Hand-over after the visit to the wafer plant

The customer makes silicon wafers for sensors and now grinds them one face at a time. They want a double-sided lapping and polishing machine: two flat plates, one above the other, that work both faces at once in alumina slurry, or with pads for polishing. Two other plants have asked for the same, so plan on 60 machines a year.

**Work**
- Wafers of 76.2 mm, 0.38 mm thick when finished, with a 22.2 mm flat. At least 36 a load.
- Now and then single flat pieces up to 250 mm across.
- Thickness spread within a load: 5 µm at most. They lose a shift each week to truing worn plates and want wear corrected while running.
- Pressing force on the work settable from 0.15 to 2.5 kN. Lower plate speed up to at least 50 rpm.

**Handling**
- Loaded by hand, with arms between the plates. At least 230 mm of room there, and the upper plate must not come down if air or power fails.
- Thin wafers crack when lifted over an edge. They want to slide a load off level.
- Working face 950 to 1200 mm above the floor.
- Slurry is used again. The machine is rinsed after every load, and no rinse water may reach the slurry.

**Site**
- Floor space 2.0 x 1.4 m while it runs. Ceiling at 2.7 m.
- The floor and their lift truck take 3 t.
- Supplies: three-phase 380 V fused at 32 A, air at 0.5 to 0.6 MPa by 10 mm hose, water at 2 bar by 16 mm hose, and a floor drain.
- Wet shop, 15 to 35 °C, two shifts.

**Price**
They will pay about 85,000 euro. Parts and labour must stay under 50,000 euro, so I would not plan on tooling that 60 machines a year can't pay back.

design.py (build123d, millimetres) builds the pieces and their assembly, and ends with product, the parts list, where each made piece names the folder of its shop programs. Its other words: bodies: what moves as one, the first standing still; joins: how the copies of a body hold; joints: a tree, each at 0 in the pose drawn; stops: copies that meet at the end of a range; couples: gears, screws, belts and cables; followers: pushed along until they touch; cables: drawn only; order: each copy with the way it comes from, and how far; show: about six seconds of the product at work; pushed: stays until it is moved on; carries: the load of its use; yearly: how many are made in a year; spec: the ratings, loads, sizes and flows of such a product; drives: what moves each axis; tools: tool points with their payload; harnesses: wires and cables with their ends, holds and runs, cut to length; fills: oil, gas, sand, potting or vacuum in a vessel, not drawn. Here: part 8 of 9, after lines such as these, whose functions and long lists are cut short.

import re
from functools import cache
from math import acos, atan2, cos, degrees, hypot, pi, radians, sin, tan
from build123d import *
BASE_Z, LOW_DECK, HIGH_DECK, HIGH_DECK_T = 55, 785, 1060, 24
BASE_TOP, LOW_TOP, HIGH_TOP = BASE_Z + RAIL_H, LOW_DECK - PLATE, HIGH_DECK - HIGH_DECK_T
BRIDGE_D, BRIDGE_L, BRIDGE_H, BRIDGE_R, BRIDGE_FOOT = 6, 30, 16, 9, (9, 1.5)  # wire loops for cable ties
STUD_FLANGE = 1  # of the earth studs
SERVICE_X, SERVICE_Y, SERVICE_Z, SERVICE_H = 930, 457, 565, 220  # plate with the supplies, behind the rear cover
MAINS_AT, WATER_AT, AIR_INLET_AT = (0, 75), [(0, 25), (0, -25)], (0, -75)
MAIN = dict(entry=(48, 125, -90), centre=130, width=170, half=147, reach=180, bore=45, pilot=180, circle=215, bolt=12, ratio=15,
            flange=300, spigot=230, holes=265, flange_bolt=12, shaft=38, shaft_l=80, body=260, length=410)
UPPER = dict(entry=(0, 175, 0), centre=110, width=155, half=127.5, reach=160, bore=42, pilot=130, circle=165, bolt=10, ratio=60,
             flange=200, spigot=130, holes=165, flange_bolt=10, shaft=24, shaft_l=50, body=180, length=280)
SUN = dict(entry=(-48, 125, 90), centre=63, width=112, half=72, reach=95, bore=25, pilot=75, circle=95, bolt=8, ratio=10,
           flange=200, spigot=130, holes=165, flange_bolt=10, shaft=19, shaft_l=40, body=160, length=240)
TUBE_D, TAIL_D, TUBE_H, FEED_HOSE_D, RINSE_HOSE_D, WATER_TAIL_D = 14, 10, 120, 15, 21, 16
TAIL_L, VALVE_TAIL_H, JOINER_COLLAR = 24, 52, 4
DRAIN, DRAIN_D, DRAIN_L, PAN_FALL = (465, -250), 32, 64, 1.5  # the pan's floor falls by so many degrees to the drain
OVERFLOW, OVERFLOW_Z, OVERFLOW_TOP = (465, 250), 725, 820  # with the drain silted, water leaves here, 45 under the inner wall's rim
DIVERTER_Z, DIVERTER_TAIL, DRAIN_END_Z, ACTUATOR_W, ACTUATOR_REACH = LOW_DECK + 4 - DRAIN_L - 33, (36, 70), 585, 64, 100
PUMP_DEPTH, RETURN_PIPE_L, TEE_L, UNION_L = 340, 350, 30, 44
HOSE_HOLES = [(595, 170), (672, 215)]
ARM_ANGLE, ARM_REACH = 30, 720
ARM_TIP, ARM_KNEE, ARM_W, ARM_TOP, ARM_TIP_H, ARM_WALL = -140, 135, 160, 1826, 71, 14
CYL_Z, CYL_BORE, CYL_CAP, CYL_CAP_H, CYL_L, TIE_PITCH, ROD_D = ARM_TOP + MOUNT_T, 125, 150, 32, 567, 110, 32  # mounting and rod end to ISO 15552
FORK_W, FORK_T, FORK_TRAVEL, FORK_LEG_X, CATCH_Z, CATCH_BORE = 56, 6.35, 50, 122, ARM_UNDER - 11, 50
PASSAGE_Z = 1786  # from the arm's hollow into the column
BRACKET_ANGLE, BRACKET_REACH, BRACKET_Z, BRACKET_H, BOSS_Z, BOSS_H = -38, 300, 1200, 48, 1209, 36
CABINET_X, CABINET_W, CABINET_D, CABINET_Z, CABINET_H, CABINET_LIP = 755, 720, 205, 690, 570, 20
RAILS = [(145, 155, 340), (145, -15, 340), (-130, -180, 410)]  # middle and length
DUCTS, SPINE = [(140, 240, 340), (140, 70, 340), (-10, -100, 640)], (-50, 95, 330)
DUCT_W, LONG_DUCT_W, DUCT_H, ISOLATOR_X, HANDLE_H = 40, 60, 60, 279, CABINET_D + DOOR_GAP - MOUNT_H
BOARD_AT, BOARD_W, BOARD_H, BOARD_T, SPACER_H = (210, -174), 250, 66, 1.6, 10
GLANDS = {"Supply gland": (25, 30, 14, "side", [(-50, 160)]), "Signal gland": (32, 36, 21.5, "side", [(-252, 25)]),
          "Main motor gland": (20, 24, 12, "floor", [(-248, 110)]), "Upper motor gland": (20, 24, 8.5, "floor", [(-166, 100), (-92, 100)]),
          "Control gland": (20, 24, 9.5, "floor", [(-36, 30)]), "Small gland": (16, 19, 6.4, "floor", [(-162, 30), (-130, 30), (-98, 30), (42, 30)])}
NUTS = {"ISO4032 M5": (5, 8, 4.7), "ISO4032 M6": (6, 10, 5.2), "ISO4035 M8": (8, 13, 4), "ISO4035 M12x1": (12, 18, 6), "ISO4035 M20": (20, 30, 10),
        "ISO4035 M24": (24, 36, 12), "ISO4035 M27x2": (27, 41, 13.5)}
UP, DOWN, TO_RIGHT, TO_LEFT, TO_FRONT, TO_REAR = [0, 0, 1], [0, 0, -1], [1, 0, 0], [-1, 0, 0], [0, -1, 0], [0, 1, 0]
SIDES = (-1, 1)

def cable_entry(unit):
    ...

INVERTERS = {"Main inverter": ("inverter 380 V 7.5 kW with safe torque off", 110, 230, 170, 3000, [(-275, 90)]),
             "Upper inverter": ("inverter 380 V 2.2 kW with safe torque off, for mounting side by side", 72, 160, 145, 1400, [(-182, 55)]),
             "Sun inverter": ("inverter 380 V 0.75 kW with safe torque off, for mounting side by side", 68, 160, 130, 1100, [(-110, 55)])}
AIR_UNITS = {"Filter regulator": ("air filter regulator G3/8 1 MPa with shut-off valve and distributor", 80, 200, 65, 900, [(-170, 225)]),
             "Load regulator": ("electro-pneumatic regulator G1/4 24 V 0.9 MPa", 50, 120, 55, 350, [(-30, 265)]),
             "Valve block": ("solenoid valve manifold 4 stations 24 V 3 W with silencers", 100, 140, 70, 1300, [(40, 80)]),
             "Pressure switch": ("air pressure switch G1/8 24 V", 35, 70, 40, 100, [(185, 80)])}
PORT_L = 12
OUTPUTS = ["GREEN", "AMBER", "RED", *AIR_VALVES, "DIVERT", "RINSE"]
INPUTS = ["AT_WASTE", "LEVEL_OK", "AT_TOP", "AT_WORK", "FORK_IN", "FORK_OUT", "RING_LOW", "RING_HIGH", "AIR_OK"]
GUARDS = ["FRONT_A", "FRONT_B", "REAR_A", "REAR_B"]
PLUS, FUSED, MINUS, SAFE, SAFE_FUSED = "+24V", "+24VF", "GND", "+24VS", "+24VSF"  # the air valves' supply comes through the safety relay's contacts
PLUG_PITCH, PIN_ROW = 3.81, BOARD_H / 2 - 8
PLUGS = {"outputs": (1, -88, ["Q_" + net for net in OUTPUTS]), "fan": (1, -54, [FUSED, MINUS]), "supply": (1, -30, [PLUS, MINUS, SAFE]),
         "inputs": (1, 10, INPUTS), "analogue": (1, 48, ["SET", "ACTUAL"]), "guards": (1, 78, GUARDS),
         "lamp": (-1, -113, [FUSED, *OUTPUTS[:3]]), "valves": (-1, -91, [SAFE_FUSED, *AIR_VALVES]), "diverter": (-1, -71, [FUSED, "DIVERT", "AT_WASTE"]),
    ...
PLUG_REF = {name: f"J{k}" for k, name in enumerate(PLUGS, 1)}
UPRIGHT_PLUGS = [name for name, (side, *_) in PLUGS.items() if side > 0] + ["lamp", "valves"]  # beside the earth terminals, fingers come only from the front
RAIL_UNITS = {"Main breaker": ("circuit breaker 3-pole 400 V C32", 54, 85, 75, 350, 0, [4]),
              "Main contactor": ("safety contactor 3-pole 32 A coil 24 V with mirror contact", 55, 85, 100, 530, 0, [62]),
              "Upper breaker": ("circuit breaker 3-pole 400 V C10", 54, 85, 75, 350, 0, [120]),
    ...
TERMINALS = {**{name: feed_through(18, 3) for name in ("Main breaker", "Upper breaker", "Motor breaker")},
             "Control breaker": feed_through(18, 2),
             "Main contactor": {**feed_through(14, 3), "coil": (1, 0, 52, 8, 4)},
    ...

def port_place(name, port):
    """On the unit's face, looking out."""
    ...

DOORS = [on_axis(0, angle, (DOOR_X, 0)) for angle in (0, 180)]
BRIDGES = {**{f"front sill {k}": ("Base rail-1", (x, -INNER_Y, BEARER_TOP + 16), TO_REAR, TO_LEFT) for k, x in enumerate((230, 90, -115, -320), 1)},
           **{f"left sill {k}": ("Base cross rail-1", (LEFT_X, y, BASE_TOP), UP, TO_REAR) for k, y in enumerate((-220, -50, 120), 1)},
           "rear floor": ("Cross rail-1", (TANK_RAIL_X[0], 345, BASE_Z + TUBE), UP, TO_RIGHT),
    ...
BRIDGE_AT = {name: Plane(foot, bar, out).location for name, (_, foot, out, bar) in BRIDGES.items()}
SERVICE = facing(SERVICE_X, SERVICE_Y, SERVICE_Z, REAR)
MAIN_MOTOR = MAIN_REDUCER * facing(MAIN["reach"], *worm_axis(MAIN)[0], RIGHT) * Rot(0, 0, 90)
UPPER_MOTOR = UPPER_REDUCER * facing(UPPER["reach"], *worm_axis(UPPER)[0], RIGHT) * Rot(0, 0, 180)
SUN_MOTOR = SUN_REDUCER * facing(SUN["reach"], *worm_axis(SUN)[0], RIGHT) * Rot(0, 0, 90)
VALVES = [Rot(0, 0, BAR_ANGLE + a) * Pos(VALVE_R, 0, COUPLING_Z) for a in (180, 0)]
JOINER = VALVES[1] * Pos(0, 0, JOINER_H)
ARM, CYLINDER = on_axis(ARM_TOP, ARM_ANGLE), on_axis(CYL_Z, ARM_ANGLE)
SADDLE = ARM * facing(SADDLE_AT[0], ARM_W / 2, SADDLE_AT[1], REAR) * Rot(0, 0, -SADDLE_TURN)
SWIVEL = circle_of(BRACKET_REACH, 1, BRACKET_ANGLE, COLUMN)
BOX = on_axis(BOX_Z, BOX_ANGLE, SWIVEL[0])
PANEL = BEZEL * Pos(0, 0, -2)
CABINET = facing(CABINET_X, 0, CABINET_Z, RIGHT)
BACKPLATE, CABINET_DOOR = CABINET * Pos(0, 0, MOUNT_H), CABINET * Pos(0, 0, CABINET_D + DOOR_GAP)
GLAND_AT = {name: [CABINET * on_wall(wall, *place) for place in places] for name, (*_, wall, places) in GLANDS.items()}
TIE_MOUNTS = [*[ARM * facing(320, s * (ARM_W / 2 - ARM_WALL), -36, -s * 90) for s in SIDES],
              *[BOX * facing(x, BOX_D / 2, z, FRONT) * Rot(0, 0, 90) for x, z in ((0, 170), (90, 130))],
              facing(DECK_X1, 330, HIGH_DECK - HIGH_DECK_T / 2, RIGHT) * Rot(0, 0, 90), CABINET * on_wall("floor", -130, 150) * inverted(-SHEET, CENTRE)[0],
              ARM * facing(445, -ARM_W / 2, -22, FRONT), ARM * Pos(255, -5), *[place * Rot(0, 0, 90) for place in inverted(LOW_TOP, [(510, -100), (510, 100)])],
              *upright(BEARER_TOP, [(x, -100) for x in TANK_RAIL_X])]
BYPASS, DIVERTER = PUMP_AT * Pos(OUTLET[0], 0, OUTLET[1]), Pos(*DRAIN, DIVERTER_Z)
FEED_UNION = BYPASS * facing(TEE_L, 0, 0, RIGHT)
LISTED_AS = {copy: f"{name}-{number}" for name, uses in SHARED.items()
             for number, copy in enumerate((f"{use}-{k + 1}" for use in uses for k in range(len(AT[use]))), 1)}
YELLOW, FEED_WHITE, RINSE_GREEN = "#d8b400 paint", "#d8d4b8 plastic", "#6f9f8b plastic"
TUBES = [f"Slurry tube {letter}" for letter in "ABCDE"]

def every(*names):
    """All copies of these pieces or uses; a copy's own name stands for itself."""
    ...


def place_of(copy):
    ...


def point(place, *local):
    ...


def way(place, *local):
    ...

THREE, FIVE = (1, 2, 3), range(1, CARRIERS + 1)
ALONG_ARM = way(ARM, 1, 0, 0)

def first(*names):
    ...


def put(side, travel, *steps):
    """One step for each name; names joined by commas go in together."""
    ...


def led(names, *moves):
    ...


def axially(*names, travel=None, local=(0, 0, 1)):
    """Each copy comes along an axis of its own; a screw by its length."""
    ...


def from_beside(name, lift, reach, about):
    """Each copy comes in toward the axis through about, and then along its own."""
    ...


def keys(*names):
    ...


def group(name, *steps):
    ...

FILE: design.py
FLOOR_GLANDS = every("Main motor gland-1", "Upper motor gland-1", "Upper motor gland-2", "Control gland", "Small gland")
ORDER = sum([
    # frame
    first("Base rail"),
    put(UP, 200, "Bearer, Cross rail-1, Tank rail", "Left post, Middle post, Right post, Column post", "Base cross rail, Base end rail",
        "Case leg, Tank rest", "Air plate, Tank baffle"),
    put(DOWN, 40, "Foot boss"), put(UP, 400, "Low rail", "Low end rail", "High rail", "High end rail", "Cross rail-2", "Riser", "High deck"),
    put(DOWN, 40, "Latch keeper"), axially("Cover boss", travel=30), axially("Door hinge pin", travel=30, local=(-1, 0, 0)),
    axially(*every("Cable bridge"), "Earth stud-1", "Tie mount-5", "Tie mount-11", "Tie mount-12", travel=35),
    put(TO_LEFT, 20, "Service plate, Cabinet lug, Grille lug"), put(UP, 30, "Deck grommet"),
    *[group(f"foot {k}", first(screw), put(UP, 60, f"Foot nut-{k}")) + put(DOWN, 60, f"@foot {k}") for k, screw in enumerate(every("Levelling screw"), 1)],
    put(TO_REAR, 50, "Mains gland, Water union, Air union"), put(TO_FRONT, 50, "Mains gland nut, Water union nut, Air union nut", "Rinse solenoid"),
    put(TO_REAR, 40, "Rinse hose end-1", "Rinse clip-1"), put(DOWN, 20, "Door switch"), axially("Door switch screw"), axially("Earth nut-1", travel=20),
    # gear case
    group("gear case", first("Gear case"), put(UP, 20, "Lid dowel"), axially("Case cover", "Grease nipple-6", "Grease nipple-7", travel=10), axially("Case cover screw")),
    put(UP, 1000, "@gear case"), axially("Case screw"),
    # each shaft takes its tight bearing ring on the bench, warm, over the free lower seat; outer rings are pressed home by their own faces
    group("lower spindle", first("Lower spindle"), put(DOWN, 520, "Spindle seal", "Main bearing inner-2")),
    group("sun sleeve", first("Sun sleeve"), put(DOWN, 620, "Sun bearing inner-2, Sun bearing outer-2", "Sun spacer")),
    group("centre shaft", first("Centre shaft"), put(DOWN, 910, "Centre bearing inner-2, Centre bearing outer-2", "Centre spacer")),
    group("countershaft", first("Countershaft"), put(DOWN, 170, "Foot bearing inner, Foot bearing outer", "Pinion spacer"), keys("Pinion key"),
          put(DOWN, 150, "Lower pinion"), keys("Coupling key"), put(DOWN, 70, "Coupling sleeve")),
    # nested shafts and countershaft on the lid
    group("spindle", first("Case lid"), put(UP, 60, "Spindle housing", "Pedestal"), axially("Housing screw", "Pedestal screw", "Grease plug"),
          axially("Grease nipple-1", "Grease nipple-2", travel=10),
          put(UP, 110, "Main bearing outer-2"), put(DOWN, 60, "Main bearing outer-1"), put(UP, 560, "@lower spindle"),
          put(DOWN, 150, "Main bearing inner-1"), keys("Spindle key"), put(DOWN, 120, "Lower wheel", "Spindle tab washer", "Spindle nut"),
          put(UP, 620, "@sun sleeve"), put(DOWN, 100, "Sun bearing inner-1, Sun bearing outer-1"),
          put(DOWN, 400, "@countershaft"), put(UP, 140, "Pedestal bearing inner, Pedestal bearing outer"),
          keys("Sun key-1"), put(DOWN, 300, "Sun wheel", "Sleeve tab washer-1", "Sleeve nut-1"), put(UP, 960, "@centre shaft"), put(UP, 120, "Centre seal"),
          put(DOWN, 240, "Centre bearing inner-1, Centre bearing outer-1", "Centre tab washer", "Centre nut", "Reducer spacer"), keys("Upper reducer key")),
    put(UP, 950, "@spindle"), axially("Lid screw"),
    # the three drives go on from below, and come off again with the spindle in place
    group("drive shaft", first("Drive shaft"), keys("Drive shaft key", "Main reducer key"), put(UP, 70, "Coupling hub")),
    group("main reducer", first("Main reducer", "Main worm wheel", "Main worm"), put(UP, 20, "Main adapter"), axially("Main reducer screw"), put(UP, 250, "@drive shaft")),
    led("@main reducer", (0, 0, -43), (300, 0, 0), (0, 0, 115), (600, 0, 0)), axially("Main adapter screw"),
    put(DOWN, 20, "End washer-3", "End lock washer-5, End lock washer-6"), axially("End screw-5", "End screw-6"),
    group("main motor", first("Main motor", "Main motor shaft"), axially("Main motor gland-2", travel=20)),
    led("@main motor", (82, 0, 0), (0, 0, 80), (600, 0, 0)), from_beside("Main motor bolt", 32, 80, MAIN_MOTOR),
    group("torque arm", first("Torque arm"), put(UP, 40, "Torque bush, Torque bush sleeve")),
    group("upper reducer", first("Upper reducer", "Upper worm wheel", "Upper worm"), put(UP, 40, "@torque arm"), axially("Upper reducer screw")),
    led("@upper reducer", (0, 0, -134), (-8, -200, 0), (0, 0, 136), (0, -600, 0)), put(DOWN, 45, "Reducer retainer"), axially("Retainer screw", "Torque arm screw"),
    led("Upper motor, Upper motor shaft", way(UPPER_MOTOR, 0, 0, 55), (-10, 0, 2), (0, -400, 0)), from_beside("Upper motor bolt", 32, 40, UPPER_MOTOR),
    group("sun shaft", first("Sun shaft"), keys("Sun shaft key")),
    group("sun reducer", first("Sun reducer", "Sun worm wheel", "Sun worm"), put(UP, 20, "Sun adapter"), axially("Sun reducer screw"),
          put(DOWN, 260, "@sun shaft"), put(UP, 100, "Sun pinion", "Stop washer-4"), axially("Stop screw-4")),
    led("@sun reducer", (0, 0, -85), (-10, 210, 0), (0, 0, 55), (-400, 0, 0)),
    led("Sun adapter screw-1, Sun adapter screw-2", (0, 0, -42), (-150, 0, 0)),
    *[led(f"Sun adapter screw-{k}", (0, 0, -42), (0, 60 * s, 0), (-350, 0, 0)) for k, s in zip((3, 4), SIDES)],
    group("sun motor", first("Sun motor", "Sun motor shaft"), axially("Upper motor gland-4", travel=20)),
    led("@sun motor", (0, 45, 0), (-400, 0, 0)), from_beside("Sun motor bolt", 32, 30, SUN_MOTOR),
    # ring lift
    put(UP, 420, "Idler ring"), put(UP, 60, "Lead bearing inner, Lead bearing outer"),
    *[group(f"lead screw {k}", first(f"Lead screw-{k}"), keys(f"Lead key-{k}"), put(DOWN, 70, f"Screw pinion-{k}")) + put(UP, 700, f"@lead screw {k}") for k in THREE],
    group("lift drive", first("Motor stool"), put(UP, 70, "Lift motor, Lift motor shaft"), axially("Lift motor screw"), put(DOWN, 60, "Lift pinion"),
          axially("Pinion set screw")),
    put(UP, 600, "@lift drive"), axially("Stool screw"),
    group("lift collar", first("Lift collar"), put(DOWN, 40, "Lead nut"), axially("Lead nut screw"), axially("Grease nipple-3", travel=10)),
    put(UP, 620, "@lift collar"), put(UP, 30, *every("Stop washer")[:3]), axially(*every("Stop screw")[:3]),
    put(UP, 580, "Thrust bearing lower, Thrust bearing upper"),
    group("lift sensors", first("Sensor bracket"), axially("Lift sensor", travel=35), axially("Sensor nut", travel=35)),
    put(UP, 150, "@lift sensors"), from_beside("Sensor screw", 21, 40, Pos(0, 0, 0)),
    group("ring sleeve", first("Ring sleeve"), axially("Grease nipple-4", travel=20),
          put(UP, 60, "Ring bush-2"), put(DOWN, 60, "Ring bush-1", "Ring wheel"), axially("Ring wheel screw")),
    put(UP, 540, "@ring sleeve"), keys("Ring pinion key"), put(UP, 120, "Ring pinion", "End washer-1", "End lock washer-1, End lock washer-2"),
    axially("End screw-1", "End screw-2"),
    group("pinion guard", first("Pinion guard"), put(TO_RIGHT, 20, "Guard apron"), put(TO_REAR, 50, "Grease nozzle", "Grease nipple-8")),
    led("@pinion guard", (72, 0, 0), (0, 0, 740)), axially("Guard screw"),
    # tank, deck and pan
    group("pump", first("Pump", "Pump rotor"), put(TO_REAR, 20, "Bypass valve, Bypass plug"), put(TO_REAR, 30, "Feed union", "Feed hose end-2", "Feed clip-3")),
    group("tank lid", first("Tank lid"), put(DOWN, 10, "Lid pin"), put(UP, 350, "@pump", "Stirrer, Stirrer shaft"), axially("Tank lid screw"),
          put(DOWN, 40, "Stirrer paddle", "Float switch"), axially("Impeller set screw"), put(UP, 20, "Float switch nut")),
    group("tank", first("Tank floor"), put(UP, 350, "Tank wall"), axially("Tank handle", travel=20), put(UP, 350, "@tank lid", "Strainer, Filler cap")),
    axially("Deck rivet nut", travel=20), led("Low deck", (-2, 0, 0), (0, 0, 450)), axially("Deck screw"), axially("Tie mount-9", "Tie mount-10", travel=10),
    group("pan", first("Pan floor"), put(UP, 100, "Pan inner wall", "Pan wall", "Guard rest"), put(DOWN, 70, "Drain stub, Overflow pipe")),
    group("diverter", first("Drain valve", "Drain plug"), put(DOWN, 160, "Drain hose", "Drain clip-1"), put(TO_LEFT, 40, "Waste hose end-1", "Drain clip-2")),
    put(UP, 760, "@pan"), put(DOWN, 40, "Waste hose end-2", "Drain clip-3"), led("@diverter", (0, 0, -28), (40, 0, 0), (0, -400, 0)), led("@tank", (30, 0, 2), (0, -450, 0)),
    # lower plate, gears and work
    group("ring bowl", first("Ring bowl"), put(DOWN, 70, "Ring seal")), put(UP, 360, "@ring bowl"), axially("Bowl screw"),
    group("support plate", first("Support plate"), put(UP, 50, "Drive pin")),
    put(UP, 280, "@support plate"), axially("Support screw"), put(UP, 220, "Sleeve seal"), keys("Sun key-2"),
    put(UP, 200, "Sun hub", "Sleeve tab washer-2", "Sleeve nut-2", "Sun gear", "Ring gear"),
    axially("Sun screw", "Ring screw"), keys("Drum key"), put(UP, 120, "Driver drum", "End washer-2", "End lock washer-3, End lock washer-4"),
    axially("End screw-3", "End screw-4"), put(UP, 20, "Drum cap"), axially("Drum cap screw"),
    put(UP, 300, "Lower plate"), axially("Plate plug"), put(UP, 300, "Splash guard", "Carrier", "Wafer, Gauge blank"),
    # upper plate
    group("trough", first("Trough floor"), put(UP, 70, "Trough inner wall", "Trough outer wall", "Seam strip"), put(DOWN, 40, "Spout", "Weld stud"),
          put(DOWN, 100, "Trough bracket", "Stud nut")),
    *[group(f"dog {k}", first(f"Dog bracket-{k}"), put(UP, 60, f"Drive dog-{k}", f"Dog washer-{k}"), axially(f"Dog pin-{k}", f"Dog knob-{k}")) for k in (1, 2)],
    group("hanger", first("Hanger stem"), put(UP, 110, "Hanger bearing inner, Hanger bearing outer", "Stem circlip", "Hanger housing", "Hanger seal"),
          axially("Grease nipple-5", travel=10)),
    group("upper plate", first("Upper plate"), put(UP, 40, "Backing plate"), axially("Backing screw"), put(UP, 40, "Top disc", "Disc washer"),
          axially("Disc screw"), put(UP, 40, "Dog dowel", "@dog 1", "@dog 2"), axially("Dog screw"), put(UP, 40, "Nipple", "Hanger post", *TUBES, "Hanger plate"),
          axially("Post screw"), put(UP, 40, "@hanger", "Hanger eye bolt"), axially("Hanger screw"),
          put(UP, 200, "@trough"), axially("Trough screw"), put(UP, 80, "Striker", "Stem nut-1", "Stem nut-2", "Feed bar"), axially("Bar screw"),
          put(UP, 200, "Feed valve, Valve plug", "Feed hose end-1, Sight tube", "Feed clip-1, Feed clip-2"), put(DOWN, 32, "Nozzle nut"),
          put(UP, 40, "Feed clip-4", "Rinse joiner", "Rinse hose end-2", "Rinse clip-2"),
          [{"put": every("Edge tape"), "in_place": "wound"}]),
    put(UP, 200, "@upper plate"),
    # column and control box
    group("column", first("Column"), put(DOWN, 40, "Column flange"), axially("Swing stop")),
    put(UP, 450, "@column"), put(UP, 30, "Column washer"), axially("Column screw"), put(UP, 50, "Column dowel"),
    group("control panel", first("Control panel"), put(way(PANEL), 70, "Touch screen, Screen glass", "Button body, Green button, Amber button, Red button",
          "Selector body, Selector knob", "Stop body, Stop mushroom", "Lever switch body, Lift lever", "Toggle switch", "Gauge, Gauge dial"),
          put(way(PANEL, 0, 0, -1), 60, "Screen clamp"), axially("Screen screw")),
    group("bezel", first("Box bezel"), axially("Bezel lug", travel=10)),
    group("control box", first("Box tray"), axially("Hood rivet nut", travel=20), axially("Box back", travel=30), put(way(PANEL), 30, "@bezel"), axially("Bezel screw-1", "Bezel screw-2"),
          put(DOWN, 20, "Box swivel"), axially("Swivel screw"), axially("Tie mount-3", "Tie mount-4", travel=20),
          put(UP, 200, "Box hood"), axially("Hood screw", "Bezel screw-3", "Bezel screw-4")),
    put(UP, 680, "Box bracket"), axially("Thumb screw", travel=20), put(UP, 80, "@control box"), put(DOWN, 40, "Friction washer", "Swivel nut"),
    # arm and cylinder
    group("cylinder", first("Lift cylinder", "Cylinder head", "Cylinder cap", "Tie rod", "Piston rod"), axially("Check valve", "Air fitting", travel=20),
          put(DOWN, 400, "Cylinder plate"), axially("Cylinder screw"),
          [{"put": every("Reed band"), "in_place": "wound"}], keys("Reed switch")),  # the bands are opened and laid round the barrel
    group("catch cylinder", first("Catch lug"), put(ALONG_ARM, 50, "Catch cylinder, Catch rod")),
    group("fork", first("Catch fork"), put(DOWN, 20, "Fork leg")),
    group("catch", first("Catch block"), put(UP, 20, "@fork", "Fork keeper"), axially("Keeper screw"), put(ALONG_ARM, 60, "@catch cylinder"), axially("Catch nut", travel=12)),
    group("arm", first("Arm"), *[led(mount, way(place_of(mount), 0, 0, 50), (0, 0, -150)) for mount in every("Tie mount")[:2]],
          put(DOWN, 150, "@catch"), axially("Catch screw"), put(UP, 380, "@cylinder"), axially("Mount screw"),
          put(DOWN, 70, "Rod nut", "Rod coupling"), axially("Arm eye bolt", "Hose eye", "Tie mount-7", "Tie mount-8", "Hose saddle", travel=30),
          axially("Saddle screw"), put(UP, 30, "Lamp pole, Green lens, Amber lens, Red lens")),
    keys("Column key"), put(UP, 260, "@arm", "Column cap"), axially("Cap screw", "Coupling set screw"),
    # cabinet and air
    group("backplate", first("Backplate"), axially("Backplate rivet nut", travel=20),
          put(TO_RIGHT, 70, "Din rail, Long din rail, Top wire duct, Middle wire duct, Long wire duct", "Upright wire duct"),
          axially("Rail screw"), put(TO_RIGHT, 70, *INVERTERS, "Board spacer", "Interface board"), axially("Inverter screw", "Board screw"),
          put(TO_RIGHT, 130, *[name for name in RAIL_UNITS if name != "Isolator"], "Isolator, Isolator shaft")),
    group("cabinet", first("Cabinet"), put(DOWN, 30, "Cabinet floor"), put(UP, 30, "Cabinet roof"), put(TO_RIGHT, 20, "Cabinet hinge eye"),
          axially("Earth stud-2", "Earth stud-4", travel=20), put(TO_RIGHT, 220, "Plate boss", "@backplate"),
          axially("Backplate screw"), led("Cabinet fan", (0, 0, -20), (200, 0, 0)), axially(*every("Vent screw")[:4]),
          put(TO_RIGHT, 160, "Duct cover", "Long duct cover", "Upright duct cover"),
          axially("Earth nut-2", "Earth nut-4", "Tie mount-6", *FLOOR_GLANDS, travel=20), axially(*[f"{name} nut" for name in GLANDS if "floor" in GLANDS[name]], travel=25)),
    put(TO_RIGHT, 320, "@cabinet"), put(UP, 40, "Cabinet shim"), axially("Cabinet washer", "Cabinet screw", travel=35),
    led("Supply gland", (0, 12, 0), (-120, 0, 0), (0, 120, 0)), put(TO_REAR, 120, "Signal gland"), axially("Supply gland nut", "Signal gland nut", travel=22),
    axially("Upper motor gland-3", travel=20), put(TO_REAR, 150, *AIR_UNITS), axially("Air unit screw"),
    # the harnesses go in here; then lids, doors and covers
    axially("Earth nut-5", "Earth nut-6", "Earth nut-8", "Terminal lid-2", "Terminal lid-3", travel=20), axially(*every("Terminal lid screw")[4:]),
    *[led(copy, (0, 0, 30), (-130, 0, 0), (0, 600, 0)) for copy in ["Terminal lid-1"] + every("Terminal lid screw")[:4]],
    put(way(PANEL), 80, "@control panel"), axially("Panel screw"),
    group("cabinet door", first("Cabinet door"), put(TO_FRONT, 20, "Cabinet hinge socket"), put(TO_LEFT, 60, "Earth stud-3"), put(TO_RIGHT, 60, "Lock body, Lock plug"),
          put(TO_LEFT, 60, "Lock nut", "Door gasket", "Earth nut-3", "Earth nut-7", "Lock cam"), axially("Lock screw"),
          put(TO_RIGHT, 20, "Inlet filter"), axially(*every("Vent screw")[4:])),
    [{**led("@cabinet door", (0, -10, 0), (11, 0, 0), (0, 10, 0), (150, 0, 0))[0],  # the cam is hooked behind the lip, and the door swung onto its hinges
      "turn": {"at": point(CABINET, CABINET_W / 2 - CABINET_LIP, 0, CABINET_D), "axis": UP, "angle": 1}}],
    put(UP, 58, "Cabinet hinge pin"), put(TO_RIGHT, 30, "Isolator bezel, Isolator handle"),
    *[group(f"door {k}", first(f"Louvred door-{k}"), put(way(door, 0, 1, 0), 30, f"Door hinge socket-{2 * k - 1}, Door hinge socket-{2 * k}"),
            *[led(f"Latch body-{n}, Latch lever-{n}", way(door, 0, -15, 0), (0, 0, -20), way(door, 0, -40, 0))
              + put(way(door, 0, 1, 0), 20, f"Latch stirrup-{n}") + axially(f"Latch screw-{n}") for n in (2 * k - 1, 2 * k)])
      + led(f"@door {k}", way(door, 30, 0, 0), way(door, 0, -100, 0)) for k, door in zip((1, 2), DOORS)],
    led("Front cover", (60, -60, 0)), led("Rear cover", (0, 20, 0), (60, 60, 0)), led("Corner cover-1", (-60, -60, 0)), led("Corner cover-2", (-60, 60, 0)),
    put(TO_LEFT, 60, "Left cover"), put(TO_RIGHT, 40, "End grille"), axially("Cover washer", travel=20), axially("Cover screw"),
    group("hatch", first("Hatch plate"), put(TO_REAR, 20, "Hatch ledge", "Hatch seal")), put(TO_FRONT, 30, "@hatch"),
], [])


# ---------------------------------------------------------------- slurry and water hoses

def by_arm(x, y, z):
    """A point along and across the arm, at height z."""
    return point(ARM, x, y, z - ARM_TOP)


def line(d, finish, lifted, fixed):
    """A limp hose through the points; the first ones rise with the upper plate."""
    points = lifted + fixed
    ways = [(Vector(*b) - Vector(*a)).normalized() for a, b in zip(points[:1] + points, points[1:] + points[-1:])]
    return {"d": d, "finish": finish, "through": [["plate lift" if p in lifted else "frame", list(p), list(w)] for p, w in zip(points, ways)]}


CABLES = [
    line(FEED_HOSE_D, FEED_WHITE,  # slurry: from the valve in front of the rod, through the saddle, over the arm and down through the deck to the pump
         [point(VALVES[0], 0, 0, 76), point(VALVES[0], 0, 0, 86),
          *[by_arm(*p) for p in ((-258, -78, 1562), (-200, 0, 1584), (-110, 85, 1581), (7, 112, 1575))]],
         [by_arm(270, 72, 1675), by_arm(332, 90, 1712), *[point(SADDLE, x, 0, FEED_HOSE_D / 2) for x in (25, 0, -25)],
          *[by_arm(*p) for p in ((462, 82, 1838), (486, 25, 1892), (490, -50, 1888), (492, -96, 1825), (494, -100, 1744), (500, -104, 1565), (522, -112, 1364),
                                 (555, -130, 1190))],
          *[(*HOSE_HOLES[0], z) for z in (HIGH_DECK + 20, HIGH_DECK, HIGH_TOP, 900)], (615, 90, 640),
          *[point(FEED_UNION, 0, y, UNION_L + z) for y, z in ((10, 120), (0, 22), (0, 0))]]),
    line(RINSE_HOSE_D, RINSE_GREEN,  # rinse water: its loop behind the column gives the slack for the lift
         [point(JOINER, 0, 0, TAIL_L), point(JOINER, 0, 0, TAIL_L + 12),
          *[by_arm(*p) for p in ((318, 122, 1745), (395, 150, 1772), (465, 155, 1738), (490, 155, 1660), (506, 170, 1390), (533, 210, 1165))]],
         [(810, 500, 1195), (935, 490, 1230), (1013, 490, 1176), (1066, 505, 1074), (1088, 510, 966), (1094, 510, 792), (1077, 520, 660), (1040, 555, 602),
          (975, 585, 588), *[point(SERVICE, *WATER_AT[0], z) for z in (70, 44, 34)]]),
    line(DRAIN_D + 8, "black rubber", [],  # waste: down beside the gear case, and under the base to the works' drain
         [point(DIVERTER, -DIVERTER_TAIL[1], 0, 0), point(DIVERTER, -DIVERTER_TAIL[1] - 10, 0, 0), (325, -255, 660), (304, -265, 580), (305, -267, 400),
          (314, -262, 170), (324, -215, 60), (330, -90, 22), (330, 200, 20), (330, 440, 20)]),
    line(DRAIN_D + 8, "black rubber", [],  # the pan's overflow, to the same drain
         [(*OVERFLOW, OVERFLOW_Z), (*OVERFLOW, OVERFLOW_Z - 20), (440, 268, 590), (390, 288, 420), (380, 288, 170), (380, 315, 60), (380, 390, 22), (380, 440, 20)]),
]


# ---------------------------------------------------------------- harnesses

# Supplies:  3 x 380 V, 24 A from the works by 4x6, through isolator and C32;  24 V, 4 A from the rail supply behind C2, 0 V earthed;  air at 0.6 MPa by a 10 mm hose
# Main motor     15.5 A   main contactor, main inverter            4x4 screened
# Upper motor     5 A     main contactor, C10, upper inverter      4x1.5 screened
# Sun motor       1.9 A   main contactor, C10, sun inverter        4x1.5 screened
# Pump, stirrer   0.7 A   main contactor, C4, a starter each       4x0.75 each, with M12 power plugs
# Lift motor      0.4 A   main contactor, C4, two locked starters  4x0.75
# Air valves: raise, lower, load, fork, pilot            24 V through the safety relay and the interface board         0.25 mm2 cable
# Load regulator, diverter, lamp, fan                    24 V from the interface board, diverter and lamp switched    0.25 mm2 cables, the fan by its leads
# Rinse valve                                            the same, through the diverter's end switch                   0.25 mm2 cable
# Reed and float switches, lift sensors, pressure switch controller's inputs, through the interface board              0.25 mm2 cables
# Screen, buttons, selectors, lift lever                 controller's inputs and RS-485                                18x0.34 screened
# Stop button (in that cable), door switches (4x0.25)    two channels each to the safety relay, which drops main contactor, inverters and valves
PHASES, CORES = ["L1", "L2", "L3"], ["brown", "black", "grey", "green-yellow"]
COLOURS, HOSE_BORE = ["brown", "white", "blue", "black", "grey", "pink"], {10: 6.5, 8: 5, 4: 2.5}
WIRED_AFTER, SLACK, PLUG_L = LISTED_AS["Air unit screw-1"], 1.015, {"ferrule": 5, "screw": 2, "ring M6": 11, "M8 4": 30, "M12 4": 40, "M12 power 4": 46, "board": 10}
STARTERS = dict(zip(every("Motor starter"), ("PUMP", "STIRRER", "RING_UP", "RING_DOWN")))
# what each control of the panel switches to the supply; the second hand's button gets it through the lever's lowering contact
SECOND_HAND = "Button body-5"
SIGNALS = {**{f"Button body-{k}": [net] for k, net in enumerate(("START", "SLURRY", "JOG", "CLEAR", "PLATE_DOWN", "HALT"), 1)},
           "Selector body-1": ["AUTO"], "Selector body-2": ["RING"], "Lever switch body-1": ["PLATE_UP"], "Toggle switch-1": ["WATER"]}
SCREEN_NETS, STOP_NETS = [PLUS, MINUS, "SCREEN_A", "SCREEN_B"], ["TEST_A", "STOP_A", "TEST_B", "STOP_B"]
PANEL_NETS = sum(SIGNALS.values(), [])
BOX_NETS = SCREEN_NETS + STOP_NETS + PANEL_NETS


def by_plate(x, y, height):
    return point(BACKPLATE, x, y, height)


def end(name, by, at, out, row=None, **more):
    """Places and ways are in the piece's own frame."""
    copy = every(name)[0]
    place = place_of(copy)
    return {"on": copy, "by": by, "at": point(place, *at), "out": way(place, *out), **({"row": way(place, *row)} if row else {}), **more}


def socket(name):
    """A row of terminals in the cabinet, as "Main breaker in", or a header, as "board fan"."""
    if name.startswith("board"):
        plug = name.partition(" ")[2]
        side, x, _ = PLUGS[plug]
        mouth = end("Interface board", "", *(((x, side * PIN_ROW, BOARD_T + 9), UP) if plug in UPRIGHT_PLUGS else ((x, -BOARD_H / 2, BOARD_T + 4), TO_FRONT)))
        return {"board": mouth["on"], "ref": PLUG_REF[plug], "at": mouth["at"], "out": mouth["out"], "keyed": "coding pins", "fitted_in_place": side < 0}
    copy, _, row = name.rpartition(" ")
    unit = copy.partition("-")[0]
    side, x, height, pitch, _ = TERMINALS[unit][row]
    half = INVERTERS[unit][2] / 2 - 15 if unit in INVERTERS else RAIL_UNITS[unit][2] / 2
    return end(copy, "ferrule", (x, side * half, height), (0, side, 0), TO_RIGHT, pitch=pitch)


def sockets(*names):
    return {name: socket(name) for name in names}


def port(unit, name):
    place = port_place(unit, name)
    return end(unit, "fitting", point(place, 0, 0, PORT_L), way(place))


def lug(stud, out):
    return end(f"Earth stud-{stud}", "ring M6", (0, 0, STUD_FLANGE + NUTS["ISO4032 M6"][2]), out, UP)


def gland(name):
    copy = every(name)[0]
    return {"by": copy, "at": point(place_of(copy), 0, 0, 18), "along": way(place_of(copy))}


def ties(d, *names):
    """A bundle of that diameter on these bridges."""
    return {name: {"tie": f"Cable bridge-{list(BRIDGES).index(name) + 1}", "at": point(BRIDGE_AT[name], 0, 0, BRIDGE_H + (BRIDGE_D + d) / 2),
                   "along": way(BRIDGE_AT[name], *TO_RIGHT)} for name in names}


def mount(number, d):
    place = TIE_MOUNTS[number - 1]
    return {"tie": f"Tie mount-{number}", "at": point(place, 0, 0, 6 + d / 2), "along": way(place, *TO_RIGHT)}


def fork(at, along):
    return {"at": list(at), "along": along}


def links(nets, a, first, b, second, size, amps):
    """A wire for each net, from the pin first of a and the pin second of b onward."""
    return [[net, f"{a}.{first + k}", f"{b}.{second + k}", size, amps] for k, net in enumerate(nets)]


def cable(kind, d, a, b, nets=(), amps=0, colours=COLOURS, pins=None):
    cores = [[net, str(k + 1), str(pins[k] if pins else k + 1), colours[k % len(colours)], 0 if net == "PE" else amps] for k, net in enumerate(nets)]
    return {"kind": kind, "d": d, "from": a, "to": b, **({"cores": cores} if cores else {})}


def hose(d, a, b):
    return cable(f"yellow PU hose {d}x{HOSE_BORE[d]}", d, a, b)


def phases(prefix):
    return [f"{prefix}_{phase}" for phase in PHASES]


def motor_cable(kind, d, a, b, prefix, amps):
    return cable(kind, d, a, b, phases(prefix) + ["PE"], amps, CORES)

def free_length(a, points, b, by_hand):
    """From behind one plug or hold to the next: along the corners if it is dressed by hand, or else along a fair curve, with slack."""
    tips = [Vector(*p["at"]) + Vector(*p.get("out", UP)) * PLUG_L.get("board" if "board" in p else p.get("by"), 0) for p in (a, b)]
    path = [tips[0], *[Vector(*p) for p in points], tips[1]]
    if by_hand:
        legs = [q - p for p, q in zip(path, path[1:])]
        return round(sum(leg.length for leg in legs) - sum(u.get_angle(v) / 30 for u, v in zip(legs, legs[1:])))
    ways = [Vector(*p.get("out", p.get("along"))) for p in (a, b)]
    signs = [side if "out" in p else 1 if w.dot(chord) > 0 else -1 for p, w, side, chord in zip((a, b), ways, (1, -1), (path[1] - path[0], path[-1] - path[-2]))]
    return int(SLACK * Edge.make_spline(path, [w * sign for w, sign in zip(ways, signs)], scale=False).length)


def harness(name, places, runs, wires=(), cables=()):
    """Places are its ends and holds; a run is their names with the points between, and a length where a joint's travel sets it."""
    ends = {key: place for key, place in places.items() if "along" not in place or place.get("by") == "strip"}
    laid = []
    for run in runs:
        run = run if isinstance(run, dict) else {"via": run}
        via, between = run["via"][:1], []
        for step in run["via"][1:]:
            if isinstance(step, str):
                given = between and isinstance(between[0], int)
                length = [] if given else [free_length(places[via[-1]], between, places[step], "dressed" in run)]
                via, between = via + length + between + [step], []
            else:
                between.append(step)
        laid.append({**run, "via": via})
    return {"name": name, "after": WIRED_AFTER, "ends": ends, "holds": {key: place for key, place in places.items() if key not in ends},
            "runs": laid, "wires": list(wires), "cables": list(cables)}


def tied(*via):
    return {"via": list(via), "cover": "ties"}


def dressed(*via, duct=None):
    return {"via": list(via), "dressed": True, **({"in": duct} if duct else {})}


# ways in the cabinet: duct, level, the way that leads toward the upright duct, and the level at which it joins it
LANES = {"top": ("Top wire duct-1", DUCTS[0][1], -1, DUCTS[0][1] - 30), "middle": ("Middle wire duct-1", DUCTS[1][1], -1, DUCTS[1][1] - 30),
         "right": ("Long wire duct-1", DUCTS[2][1], -1, DUCTS[2][1] + 30), "left": ("Long wire duct-1", DUCTS[2][1], 1, DUCTS[2][1] + 30),
         "under": (None, RAILS[2][1] - 65, -1, None)}


def ducted(name, height, wires, cables=(), **others):
    """Single wires that drop from each row into the nearest duct, and lie there at that height; they are laid on the bench."""
    rows = dict.fromkeys(pin.rpartition(".")[0] for wire in wires for pin in wire[1:3])
    places, stations, spine = {row: others.get(row) or socket(row) for row in rows}, {}, SPINE[0]
    joins = {lane: f"upright {level}" for lane, (*_, level) in LANES.items() if level}
    places.update({key: fork(by_plate(spine, LANES[lane][3], height), UP) for lane, key in joins.items()})
    onward = {joins[a]: ([], joins[b], "Upright wire duct-1") for a, b in (("top", "middle"), ("middle", "right"))}  # corners, next place, duct
    for row in rows:
        x, y, z = point(BACKPLATE.inverse(), *places[row]["at"])
        ahead = [lane for lane, (_, level, *_) in LANES.items() if (level - y) * places[row]["out"][2] > 0 and (lane in ("left", "under")) == (x < spine)]
        if row in others:
            onward[row] = [by_plate(spine, y, z)], joins["top"], None
            continue
        lane = min(ahead, key=lambda key: abs(LANES[key][1] - y), default="right")
        _, level, toward, _ = LANES[lane]
        station = 20 * round(x / 20 + 1.2 * toward)
        station = max(station, spine + 30) if x > spine else min(station, spine - 30)
        stations.setdefault(lane, set()).add(station)
        places[f"{lane} {station}"] = fork(by_plate(station, level, height), TO_REAR)
        onward[row] = [by_plate(x, y, height)] * (not ahead) + [by_plate(x, level, height)], f"{lane} {station}", None
    for lane, found in stations.items():
        duct, level, toward, _ = LANES[lane]
        keys = [f"{lane} {x}" for x in sorted(found)[::toward]]
        onward.update({a: ([], b, duct) for a, b in zip(keys, keys[1:])})
        if duct:
            onward[keys[-1]] = [by_plate(spine - 10 * toward, level, height), by_plate(spine, level + (LANES[lane][3] - level) / 3, height)], joins[lane], None
        else:  # round the starters into the long duct's end
            onward[keys[-1]] = [by_plate(14 - CABINET_W / 2, y, height) for y in (level, LANES["left"][1])], f"left {min(stations['left'])}", None
    arriving, runs = [following for _, following, _ in onward.values()], []
    passed = {key: places.pop(key) for key in onward if arriving.count(key) == 1}
    for key, (corners, following, duct) in onward.items():
        while following in passed:
            corners, following, duct = corners + onward[following][0], onward[following][1], None
        runs += [dressed(key, *corners, following, duct=duct)] * (key not in passed)
    return {**harness(name, places, runs, wires, cables), "after": "Isolator-1"}


def power_wires():
    """Two wires in one clamp are of one size, in a twin ferrule; each earth wire has a terminal to itself."""
    thick, thin, starters = "6 mm2 flex black", "1.5 mm2 flex black", [f"{copy} in" for copy in STARTERS]
    wires = (links(phases("ON"), "Isolator out", 1, "Main breaker in", 1, thick, 24)
             + links(phases("FUSED"), "Main breaker out", 1, "Main contactor in", 1, thick, 24)
             + links(phases("FUSED")[:2], "Main contactor in", 1, "Control breaker in", 1, thick, 0.4)
             + links(phases("CONTROL")[:2], "Control breaker out", 1, "Power supply in", 1, thin, 0.4)
             + links(phases("SAFE"), "Main contactor out", 1, "Main inverter in", 1, thick, 16)
             + links(phases("SAFE"), "Main contactor out", 1, "Upper breaker in", 1, thick, 8.2)
             + links(phases("SAFE"), "Upper breaker in", 1, "Motor breaker in", 1, thick, 1.3)
             + links(phases("DRIVE"), "Upper breaker out", 1, "Upper inverter in", 1, thin, 5)
             + links(phases("DRIVE"), "Upper breaker out", 1, "Sun inverter in", 1, thin, 1.9))
    for a, b in zip(["Motor breaker out"] + starters[::-1], starters[::-1]):
        wires += links(phases("SMALL"), a, 1, b, 1, thin, 1.3)
    for k, prefix in enumerate(("PUMP", "STIRRER", "LIFT"), 1):
        wires += links(phases(prefix), f"Motor starter-{k} out", 1, f"Motor terminals-{k} in", 1, thin, 0.7)
    for k, net in enumerate(phases("LIFT")):  # two phases change places to reverse
        wires += links([net], "Motor starter-4 out", 3 - k, "Motor starter-3 out", k + 1, thin, 0.4)
    earthed = [("Isolator out", 4, 6), ("Main inverter in", 4, 6), ("Upper inverter in", 4, 1.5), ("Sun inverter in", 4, 1.5), ("Power supply in", 3, 1.5),
               *[(f"Motor terminals-{k} in", 4, 1.5) for k in THREE]]
    for k, (row, pin, size) in enumerate(earthed, 1):
        wires += links(["PE"], "Earth terminals in", k, row, pin, f"{size} mm2 flex green-yellow", 0)
    return wires


def control_wires():
    supply, signal, coils = "0.75 mm2 flex blue", "0.5 mm2 flex blue", [f"{copy} coil" for copy in STARTERS]
    wires = []
    for row, pole, other, amps in (("in", 1, "Power supply out", 3), ("in", 2, "Safety relay out", 0.5), ("in", 3, "Controller supply", 0.6),
                                   ("out", 1, "board supply", 1.5), ("out", 2, "Control terminals in", 0.3)):
        wires += links([PLUS], f"Supply terminals {row}", pole, other, 1, supply, amps) + links([MINUS], f"Supply terminals {row}", pole + 6, other, 2, supply, amps)
    for nets, *pins in (
            ([PLUS], "Supply terminals in", 4, "Main contactor coil", 3), ([MINUS], "Supply terminals in", 10, "Main contactor coil", 2),
            (["ENABLE"], "Safety relay out", 3, "Main contactor coil", 1), (["MIRROR"], "Safety relay out", 4, "Main contactor coil", 4),
            (["TORQUE"], "Safety relay out", 5, "Main inverter data", 3), ([MINUS], "Supply terminals out", 10, "Main inverter data", 4),
            (["TORQUE"], "Safety relay out", 6, "Upper inverter data", 3), ([MINUS], "Supply terminals out", 11, "Upper inverter data", 4),
            (["TORQUE"], "Upper inverter data", 3, "Sun inverter data", 3), ([MINUS], "Supply terminals out", 12, "Sun inverter data", 4),
            (["ENABLE"], "Main contactor coil", 1, "Controller out", 16),  # common of the outputs to valves and starters
            ([SAFE], "Safety relay out", 9, "board supply", 3),
            (["READY"], "Safety relay out", 7, "Controller in", 20), (["RESET"], "Safety relay out", 8, "Controller out", 15),
            (GUARDS, "board guards", 1, "Safety relay in", 1), (STOP_NETS, "Control terminals in", 5, "Safety relay in", 5),
            (PLUGS["outputs"][2], "Controller out", 1, "board outputs", 1), (INPUTS, "board inputs", 1, "Controller in", 1),
            (PANEL_NETS, "Control terminals in", 9, "Controller in", 10),
            (PLUGS["analogue"][2], "Controller data", 5, "board analogue", 1), ([MINUS], "Supply terminals out", 9, coils[-1], 2),
            *[([MINUS], a, 2, b, 2) for a, b in zip(coils, coils[1:])],
            *[([net], "Controller out", len(OUTPUTS) + 1 + k, *((coils[k], 1) if k < 2 else (coils[5 - k], 3))) for k, net in enumerate(STARTERS.values())],
            (["UP_COIL"], coils[3], 4, coils[2], 1), (["DOWN_COIL"], coils[2], 4, coils[3], 1)):  # each lift starter breaks the other's coil
        wires += links(nets, *pins, signal, 0.1)
    return wires + links(PLUGS["fan"][2], "board fan", 1, "fan", 1, signal, 0.46)


def data_pairs():
    """RS-485 from the controller to the screen, and from inverter to inverter."""
    bus = ["BUS_A", "BUS_B"]
    return [{**cable("2x0.14 twisted pair violet cable", 3.5, a, b), "cores": [[net, str(first + k), str(second + k), COLOURS[k], 0.05] for k, net in enumerate(nets)]}
            for nets, a, first, b, second in ((SCREEN_NETS[2:], "Controller data", 1, "Control terminals in", 3),
                                              (bus, "Controller data", 3, "Sun inverter data", 1), (bus, "Sun inverter data", 1, "Upper inverter data", 1),
                                              (bus, "Upper inverter data", 1, "Main inverter data", 1))]


def mains():
    def loop(row, level):
        x = ISOLATOR_X + TERMINALS["Isolator"][row][1]
        return dressed("jacket", *[by_plate(x, *p) for p in ((-50, 160), (level, 160), (level, 75))], f"Isolator {row}")

    places = {"works": {"by": "open", "at": [700, 620, 8], "out": TO_RIGHT}, "outer gland": gland("Mains gland"), "inner gland": gland("Supply gland"),
              "jacket": {"by": "strip", "at": point(GLAND_AT["Supply gland"][0], 0, 0, -25), "along": TO_FRONT}, **sockets("Isolator in", "Isolator earth")}
    runs = [["works", (810, 615, 120), (860, 600, 540), (SERVICE_X, 530, 636), "outer gland", "inner gland", "jacket"],
            {**loop("in", -105), "cover": "orange sleeve"}, loop("earth", -150)]  # the earth core is the longest, and lets go last
    wires = [wire for k, net in enumerate(PHASES) for wire in links([net], "jacket", k + 1, "Isolator in", k + 1, "6 mm2 flex " + CORES[k], 24)]
    wires += links(["PE"], "jacket", 4, "Isolator earth", 1, "6 mm2 flex green-yellow", 0)
    return harness("Mains", places, runs, wires, [cable("4x6 cable", 13.8, "works", "jacket", PHASES + ["PE"], 24, CORES)])


def earth_bonds():
    places = {**sockets("Earth terminals out"), "frame": lug(1, TO_REAR), "cabinet": lug(4, TO_RIGHT), "gland": gland("Small gland-4"), "floor": mount(6, 4.8)}
    runs = [["Earth terminals out", "gland", (810, -20, 345), (920, -55, 250), "frame"],
            dressed("Earth terminals out", by_plate(40, -235, 30), by_plate(40, -235, 150), by_plate(0, -275, 150), "floor", "cabinet")]
    wires = [["PE", "Earth terminals out.5", "frame.1", "10 mm2 flex green-yellow"], ["PE", "Earth terminals out.4", "cabinet.1", "6 mm2 flex green-yellow"]]
    return [harness("Earth", places, runs, wires),
            harness("Door earth", {"cabinet": lug(2, TO_FRONT), "door": lug(3, TO_REAR)}, [["cabinet", 225, by_plate(-300, -225, 170), "door"]],
                    [["PE", "cabinet.1", "door.1", "2.5 mm2 flex green-yellow"]])]


def motor_board(name, unit):
    """The studs in a motor's terminal box, wired from its gland."""
    out = Vector(*way(cable_entry(unit)))
    return end(name, "screw", tuple(Vector(unit["body"] / 2 + 21, 0, 125) - out * 10), tuple(out + Vector(0.4, 0, 0)), tuple(out.cross(Vector(1, 0, 0))), pitch=13)


def motor_harnesses():
    main = {**sockets("Main inverter out"), "gland": gland("Main motor gland-1"), "entry": gland("Main motor gland-2"), "motor": motor_board("Main motor", MAIN)}
    front = {**sockets("Upper inverter out", "Sun inverter out", "Motor terminals-3 out"), "gland": gland("Upper motor gland-1"),
             "sun gland": gland("Upper motor gland-2"), "lift gland": gland("Small gland-3"),
             "floor 1": mount(12, 16.5), "floor 2": mount(11, 16.5),
             **ties(16.5, "front sill 1", "front sill 2"), **ties(13, "front sill 3", "front sill 4"), **ties(6.4, "left post 1", "left post 2"),
             **ties(8.5, "left sill 1", "left sill 2", "left sill 3"), "entry": gland("Upper motor gland-3"), "sun entry": gland("Upper motor gland-4"),
             "motor": motor_board("Upper motor", UPPER), "sun": motor_board("Sun motor", SUN), "lift": end("Lift motor", "lead", (0, -44, 100), TO_FRONT)}
    found = [harness("Main motor", main, [["Main inverter out", "gland", (850, -215, 275), (745, -130, 265), (655, -75, 340), "entry", "motor"]],
                     cables=[motor_cable("4x4 screened cable", 11.9, "Main inverter out", "motor", "MAIN", 15.5)]),
             harness("Upper, sun and lift motor", front,
                     [["Upper inverter out", "gland", (830, -135, 175), "floor 1", "floor 2", (368, -190, 122), (350, -345, 130), "front sill 1", "front sill 2",
                       (-40, -398, 160), (-65, -414, 212), "entry", "motor"],
                      ["Sun inverter out", "sun gland", (830, -92, 175), "floor 1"], ["Motor terminals-3 out", "lift gland", (785, -98, 185), "floor 1"],
                      ["front sill 2", "front sill 3", "front sill 4", (-440, -392, 175), "left post 1", "left post 2", (-420, -270, 680), "lift"],
                      ["front sill 4", (-445, -345, 150), "left sill 1", "left sill 2", "left sill 3", (-495, 205, 220), (-488, 220, 335), "sun entry", "sun"]],
                     cables=[motor_cable("4x1.5 screened cable", 8.5, "Upper inverter out", "motor", "UPPER", 5),
                             motor_cable("4x1.5 screened cable", 8.5, "Sun inverter out", "sun", "SUN", 1.9),
                             motor_cable("4x0.75 cable", 6.4, "Motor terminals-3 out", "lift", "LIFT", 0.4)])]
    for k, (name, at, out, amps, points) in enumerate((("Pump", (62, -25, 155), TO_FRONT, 0.7, [(765, -168, 340), (732, -180, 400), (736, -245, 600)]),
                                                       ("Stirrer", (50, 0, 110), TO_RIGHT, 0.15, [(762, -132, 338), (718, -135, 400), (708, -185, 565)])), 1):
        row, plug = f"Motor terminals-{k} out", end(name, "M12 power 4", at, out, keyed="marker sleeves")
        found.append(harness(name, {**sockets(row), "gland": gland(f"Small gland-{k}"), "motor": plug}, [[row, "gland", *points, "motor"]],
                             cables=[motor_cable("4x0.75 cable", 6.4, row, "motor", name.upper(), amps)]))
    return found


def control_box():
    def behind(x, y=-73):
        return point(PANEL, x, y, -90)

    columns = (-110, -45, 20, 90)
    controls = {name: end(name, "screw", (0, 0, -25 if "Toggle" in name else -55), DOWN, TO_REAR, pitch=3.5) for name in [*SIGNALS, "Stop body-1"]}
    places = {**sockets("Control terminals out"), "gland": gland("Control gland"), **ties(9.5, "end sill"), "deck": mount(5, 9.5), "box": mount(3, 9.5), **controls,
              "jacket": {"by": "strip", "body": "control box", "at": point(TIE_MOUNTS[2], 30, 0, 11), "along": UP},
              "screen": end("Touch screen", "screw", (0, -40, -44), DOWN, TO_RIGHT, pitch=5), "top": fork(behind(-12, -15), DOWN),
              **{f"row {x}": fork(behind(x), way(PANEL, *TO_RIGHT)) for x in columns}}
    runs = [["Control terminals out", "gland", (835, -45, 290), (930, 20, 190), "end sill", (1075, 280, 172), (1105, 322, 235), (1122, 330, 341), (1098, 330, 580),
             (1105, 330, 880), "deck", 965, (1040, 325, 1160), (950, 315, 1185), (865, 300, 1120), (830, 235, 1070), (850, 180, 1125), (*SWIVEL[0], BOSS_Z),
             point(BOX, 0, 15, 30), "box", "jacket"],
            tied("jacket", point(BOX, -6, 45, 255), "top"), ["top", "screen"], ["top", "row -45", "row -110"], ["top", "row 20", "row 90"]]
    wires = links(SCREEN_NETS, "jacket", 1, "screen", 1, "0.34 mm2 flex blue", 0.25) + links(STOP_NETS, "jacket", 5, "Stop body-1", 1, "0.34 mm2 flex orange", 0.02)
    across = {name: point(PANEL.inverse(), *place["at"])[0] for name, place in controls.items()}
    runs += [[f"row {min(columns, key=lambda column: abs(column - x))}", name] for name, x in across.items()]
    chain = sorted([name for name in SIGNALS if name != SECOND_HAND], key=across.get)
    for before, name in zip(["screen"] + chain, chain):
        wires += links([PLUS], before, 1, name, 1, "0.34 mm2 flex red", 0.05)
    for name, nets in SIGNALS.items():
        wires += links(nets, "jacket", BOX_NETS.index(nets[0]) + 1, name, 2, "0.34 mm2 flex white", 0.01)
    wires += links(["LEVER_DOWN"], "Lever switch body-1", 3, SECOND_HAND, 1, "0.34 mm2 flex white", 0.01)
    return harness("Control box", places, runs, wires, [cable("18x0.34 screened grey cable", 9.5, "Control terminals out", "jacket", BOX_NETS, 0.25)])


def field_signals():
    reed = CYL_BORE / 2 + 10, 0, -15
    # the far end of each plug's cable, with its diameter, amps and pins
    field = {"lamp": (end("Lamp pole", "spring", (0, 0, -12), DOWN, TO_REAR, pitch=2), 4.8, 0.12, None),
             "valves": (end("Valve block", "lead", (0, 55, 62), TO_REAR), 5.5, 0.38, None),
             "rinse": (end("Rinse solenoid", "lead", (62, 0, -14), TO_RIGHT), 4.2, 0.25, None),
             "AT_TOP": (end("Reed switch-1", "lead", reed, DOWN), 4.2, 0.01, None), "AT_WORK": (end("Reed switch-2", "lead", reed, DOWN), 4.2, 0.01, None),
             "diverter": (end("Drain valve", "lead", (ACTUATOR_W / 2, -50, 10), TO_RIGHT), 4.3, 0.46, None),
             "LEVEL_OK": (end("Float switch", "M8 4", (0, 0, 16), UP), 4.2, 0.01, (1, 4)),
             **{net: (end(f"Lift sensor-{k}", "M12 4", (0, 0, 55), UP, keyed="marker sleeves"), 4.3, 0.02, (1, 3, 4)) for k, net in enumerate(INPUTS[6:8], 1)},
             "AIR_OK": (end("Pressure switch", "lead", (0, 20, 25), TO_REAR), 4.3, 0.03, None),
             "regulator": (end("Load regulator", "lead", (0, 45, 30), TO_REAR), 4.8, 0.12, None),
             **{door: (end(f"Door switch-{k}", "M8 4", (0, 24, -9), TO_REAR), 4.8, 0.03, None) for k, door in enumerate(("front door", "rear door"), 1)}}
    fork_ends = {net: end("Catch cylinder", "M8 4", at, UP, keyed="marker sleeves") for net, at in zip(INPUTS[4:6], ((18.5, 0, 42), (-18.5, 0, 42 + FORK_TRAVEL)))}
    drops, plugs = (327, 272, 229, 185, 150), [*field, "fork"]
    places = {**{plug: far for plug, (far, *_) in field.items()}, **fork_ends, **sockets(*[f"board {plug}" for plug in plugs]), "gland": gland("Signal gland"),
              **{f"drop {x}": fork(by_plate(x, -252, 25), TO_REAR) for x in drops}, "corner": fork((785, 440, 495), UP), "split": fork((665, 352, 590), [-0.9, 0, 0.4]),
              **ties(11, "column signals 1", "column signals 2"), **ties(15, "middle post", "rear rail 1"), **ties(11, "rear rail 2"),
              **ties(9.5, "rear rail 3", "end rail 1", "end rail 2", "end rail 3", "front rail"),
              "column": fork(by_arm(ARM_REACH, 18, 1700), UP), "arm": fork(by_arm(560, 10, PASSAGE_Z), ALONG_ARM), "arm wall": mount(2, 4.2),
              "tie rod": {"tie": "Tie rod-3", "at": by_arm(TIE_PITCH / 2, -TIE_PITCH / 2 - 8.1, 1981), "along": UP}, "arm front": mount(7, 7),
              "deck 1": mount(9, 7.2), "deck 2": mount(10, 7.2)}
    across = {plug: BOARD_AT[0] + PLUGS[plug][1] for plug in plugs}
    runs = [[f"board {plug}", *[by_plate(at - 2, -222, 54)] * (plug in UPRIGHT_PLUGS), f"drop {min(x for x in drops if x > at + 24)}"] for plug, at in across.items()] + [
        [*[f"drop {x}" for x in drops[::-1]], "gland", "corner", "rinse"],
        tied("corner", (742, 388, 560), "split", "column signals 1", "column signals 2", by_arm(ARM_REACH, 18, HIGH_DECK), "column"),
        ["column", by_arm(680, 4, PASSAGE_Z), by_arm(620, 4, PASSAGE_Z), "arm", "arm wall", by_arm(262, 24, 1764), "FORK_IN"], ["arm", by_arm(440, 18, 1778), "lamp"],
        ["arm", by_arm(400, -12, 1760), "FORK_OUT"],
        tied("split", (590, 320, 640), (520, 200, 745), "deck 2", "deck 1"), ["deck 1", (535, -250, 728), "diverter"], ["deck 1", (530, -240, 705), (543, -284, 620), "LEVEL_OK"],
        ["column", by_arm(715, 15, 1840), by_arm(675, -30, 1878), by_arm(610, -85, 1850), by_arm(530, -92, 1790), "arm front"],
        ["arm front", by_arm(365, -92, 1720), by_arm(275, -92, 1668), by_arm(168, -92, 1736), by_arm(100, -92, 1850), "tie rod",
         by_arm(-15, -82, 2200), "AT_TOP"],
        ["arm front", by_arm(270, -84, 1828), by_arm(130, -72, 1875), by_arm(30, -84, 1975), "AT_WORK"],
        tied("split", (560, 350, 640), "middle post", "rear rail 1", "rear rail 2", "rear rail 3", "end rail 1", "end rail 2", "end rail 3", "front rail"),
        ["front rail", (-120, -345, 722), "front door"],
        ["rear rail 1", (30, 345, 722), "rear door"], ["rear rail 1", (90, 398, 640), "regulator"], ["rear rail 1", (30, 420, 600), "valves"],
        ["rear rail 2", (-135, 392, 640), "AIR_OK"], ["front rail", (-165, -350, 620), "RING_LOW"], ["front rail", (-160, -340, 650), "RING_HIGH"]]
    cables = [cable(f"{len(PLUGS[plug][2])}x0.25 grey cable", d, f"board {plug}", plug, PLUGS[plug][2], amps, pins=pins)
              for plug, (_, d, amps, pins) in field.items()]
    cables += [{**cable("2x0.25 grey cable", 4.2, "board fork", net), "cores": [[FUSED, "1", "1", COLOURS[0], 0.01], [net, str(k), "4", COLOURS[1], 0.01]]}
               for k, net in enumerate(fork_ends, 2)]
    return harness("Field signals", places, runs, cables=cables)
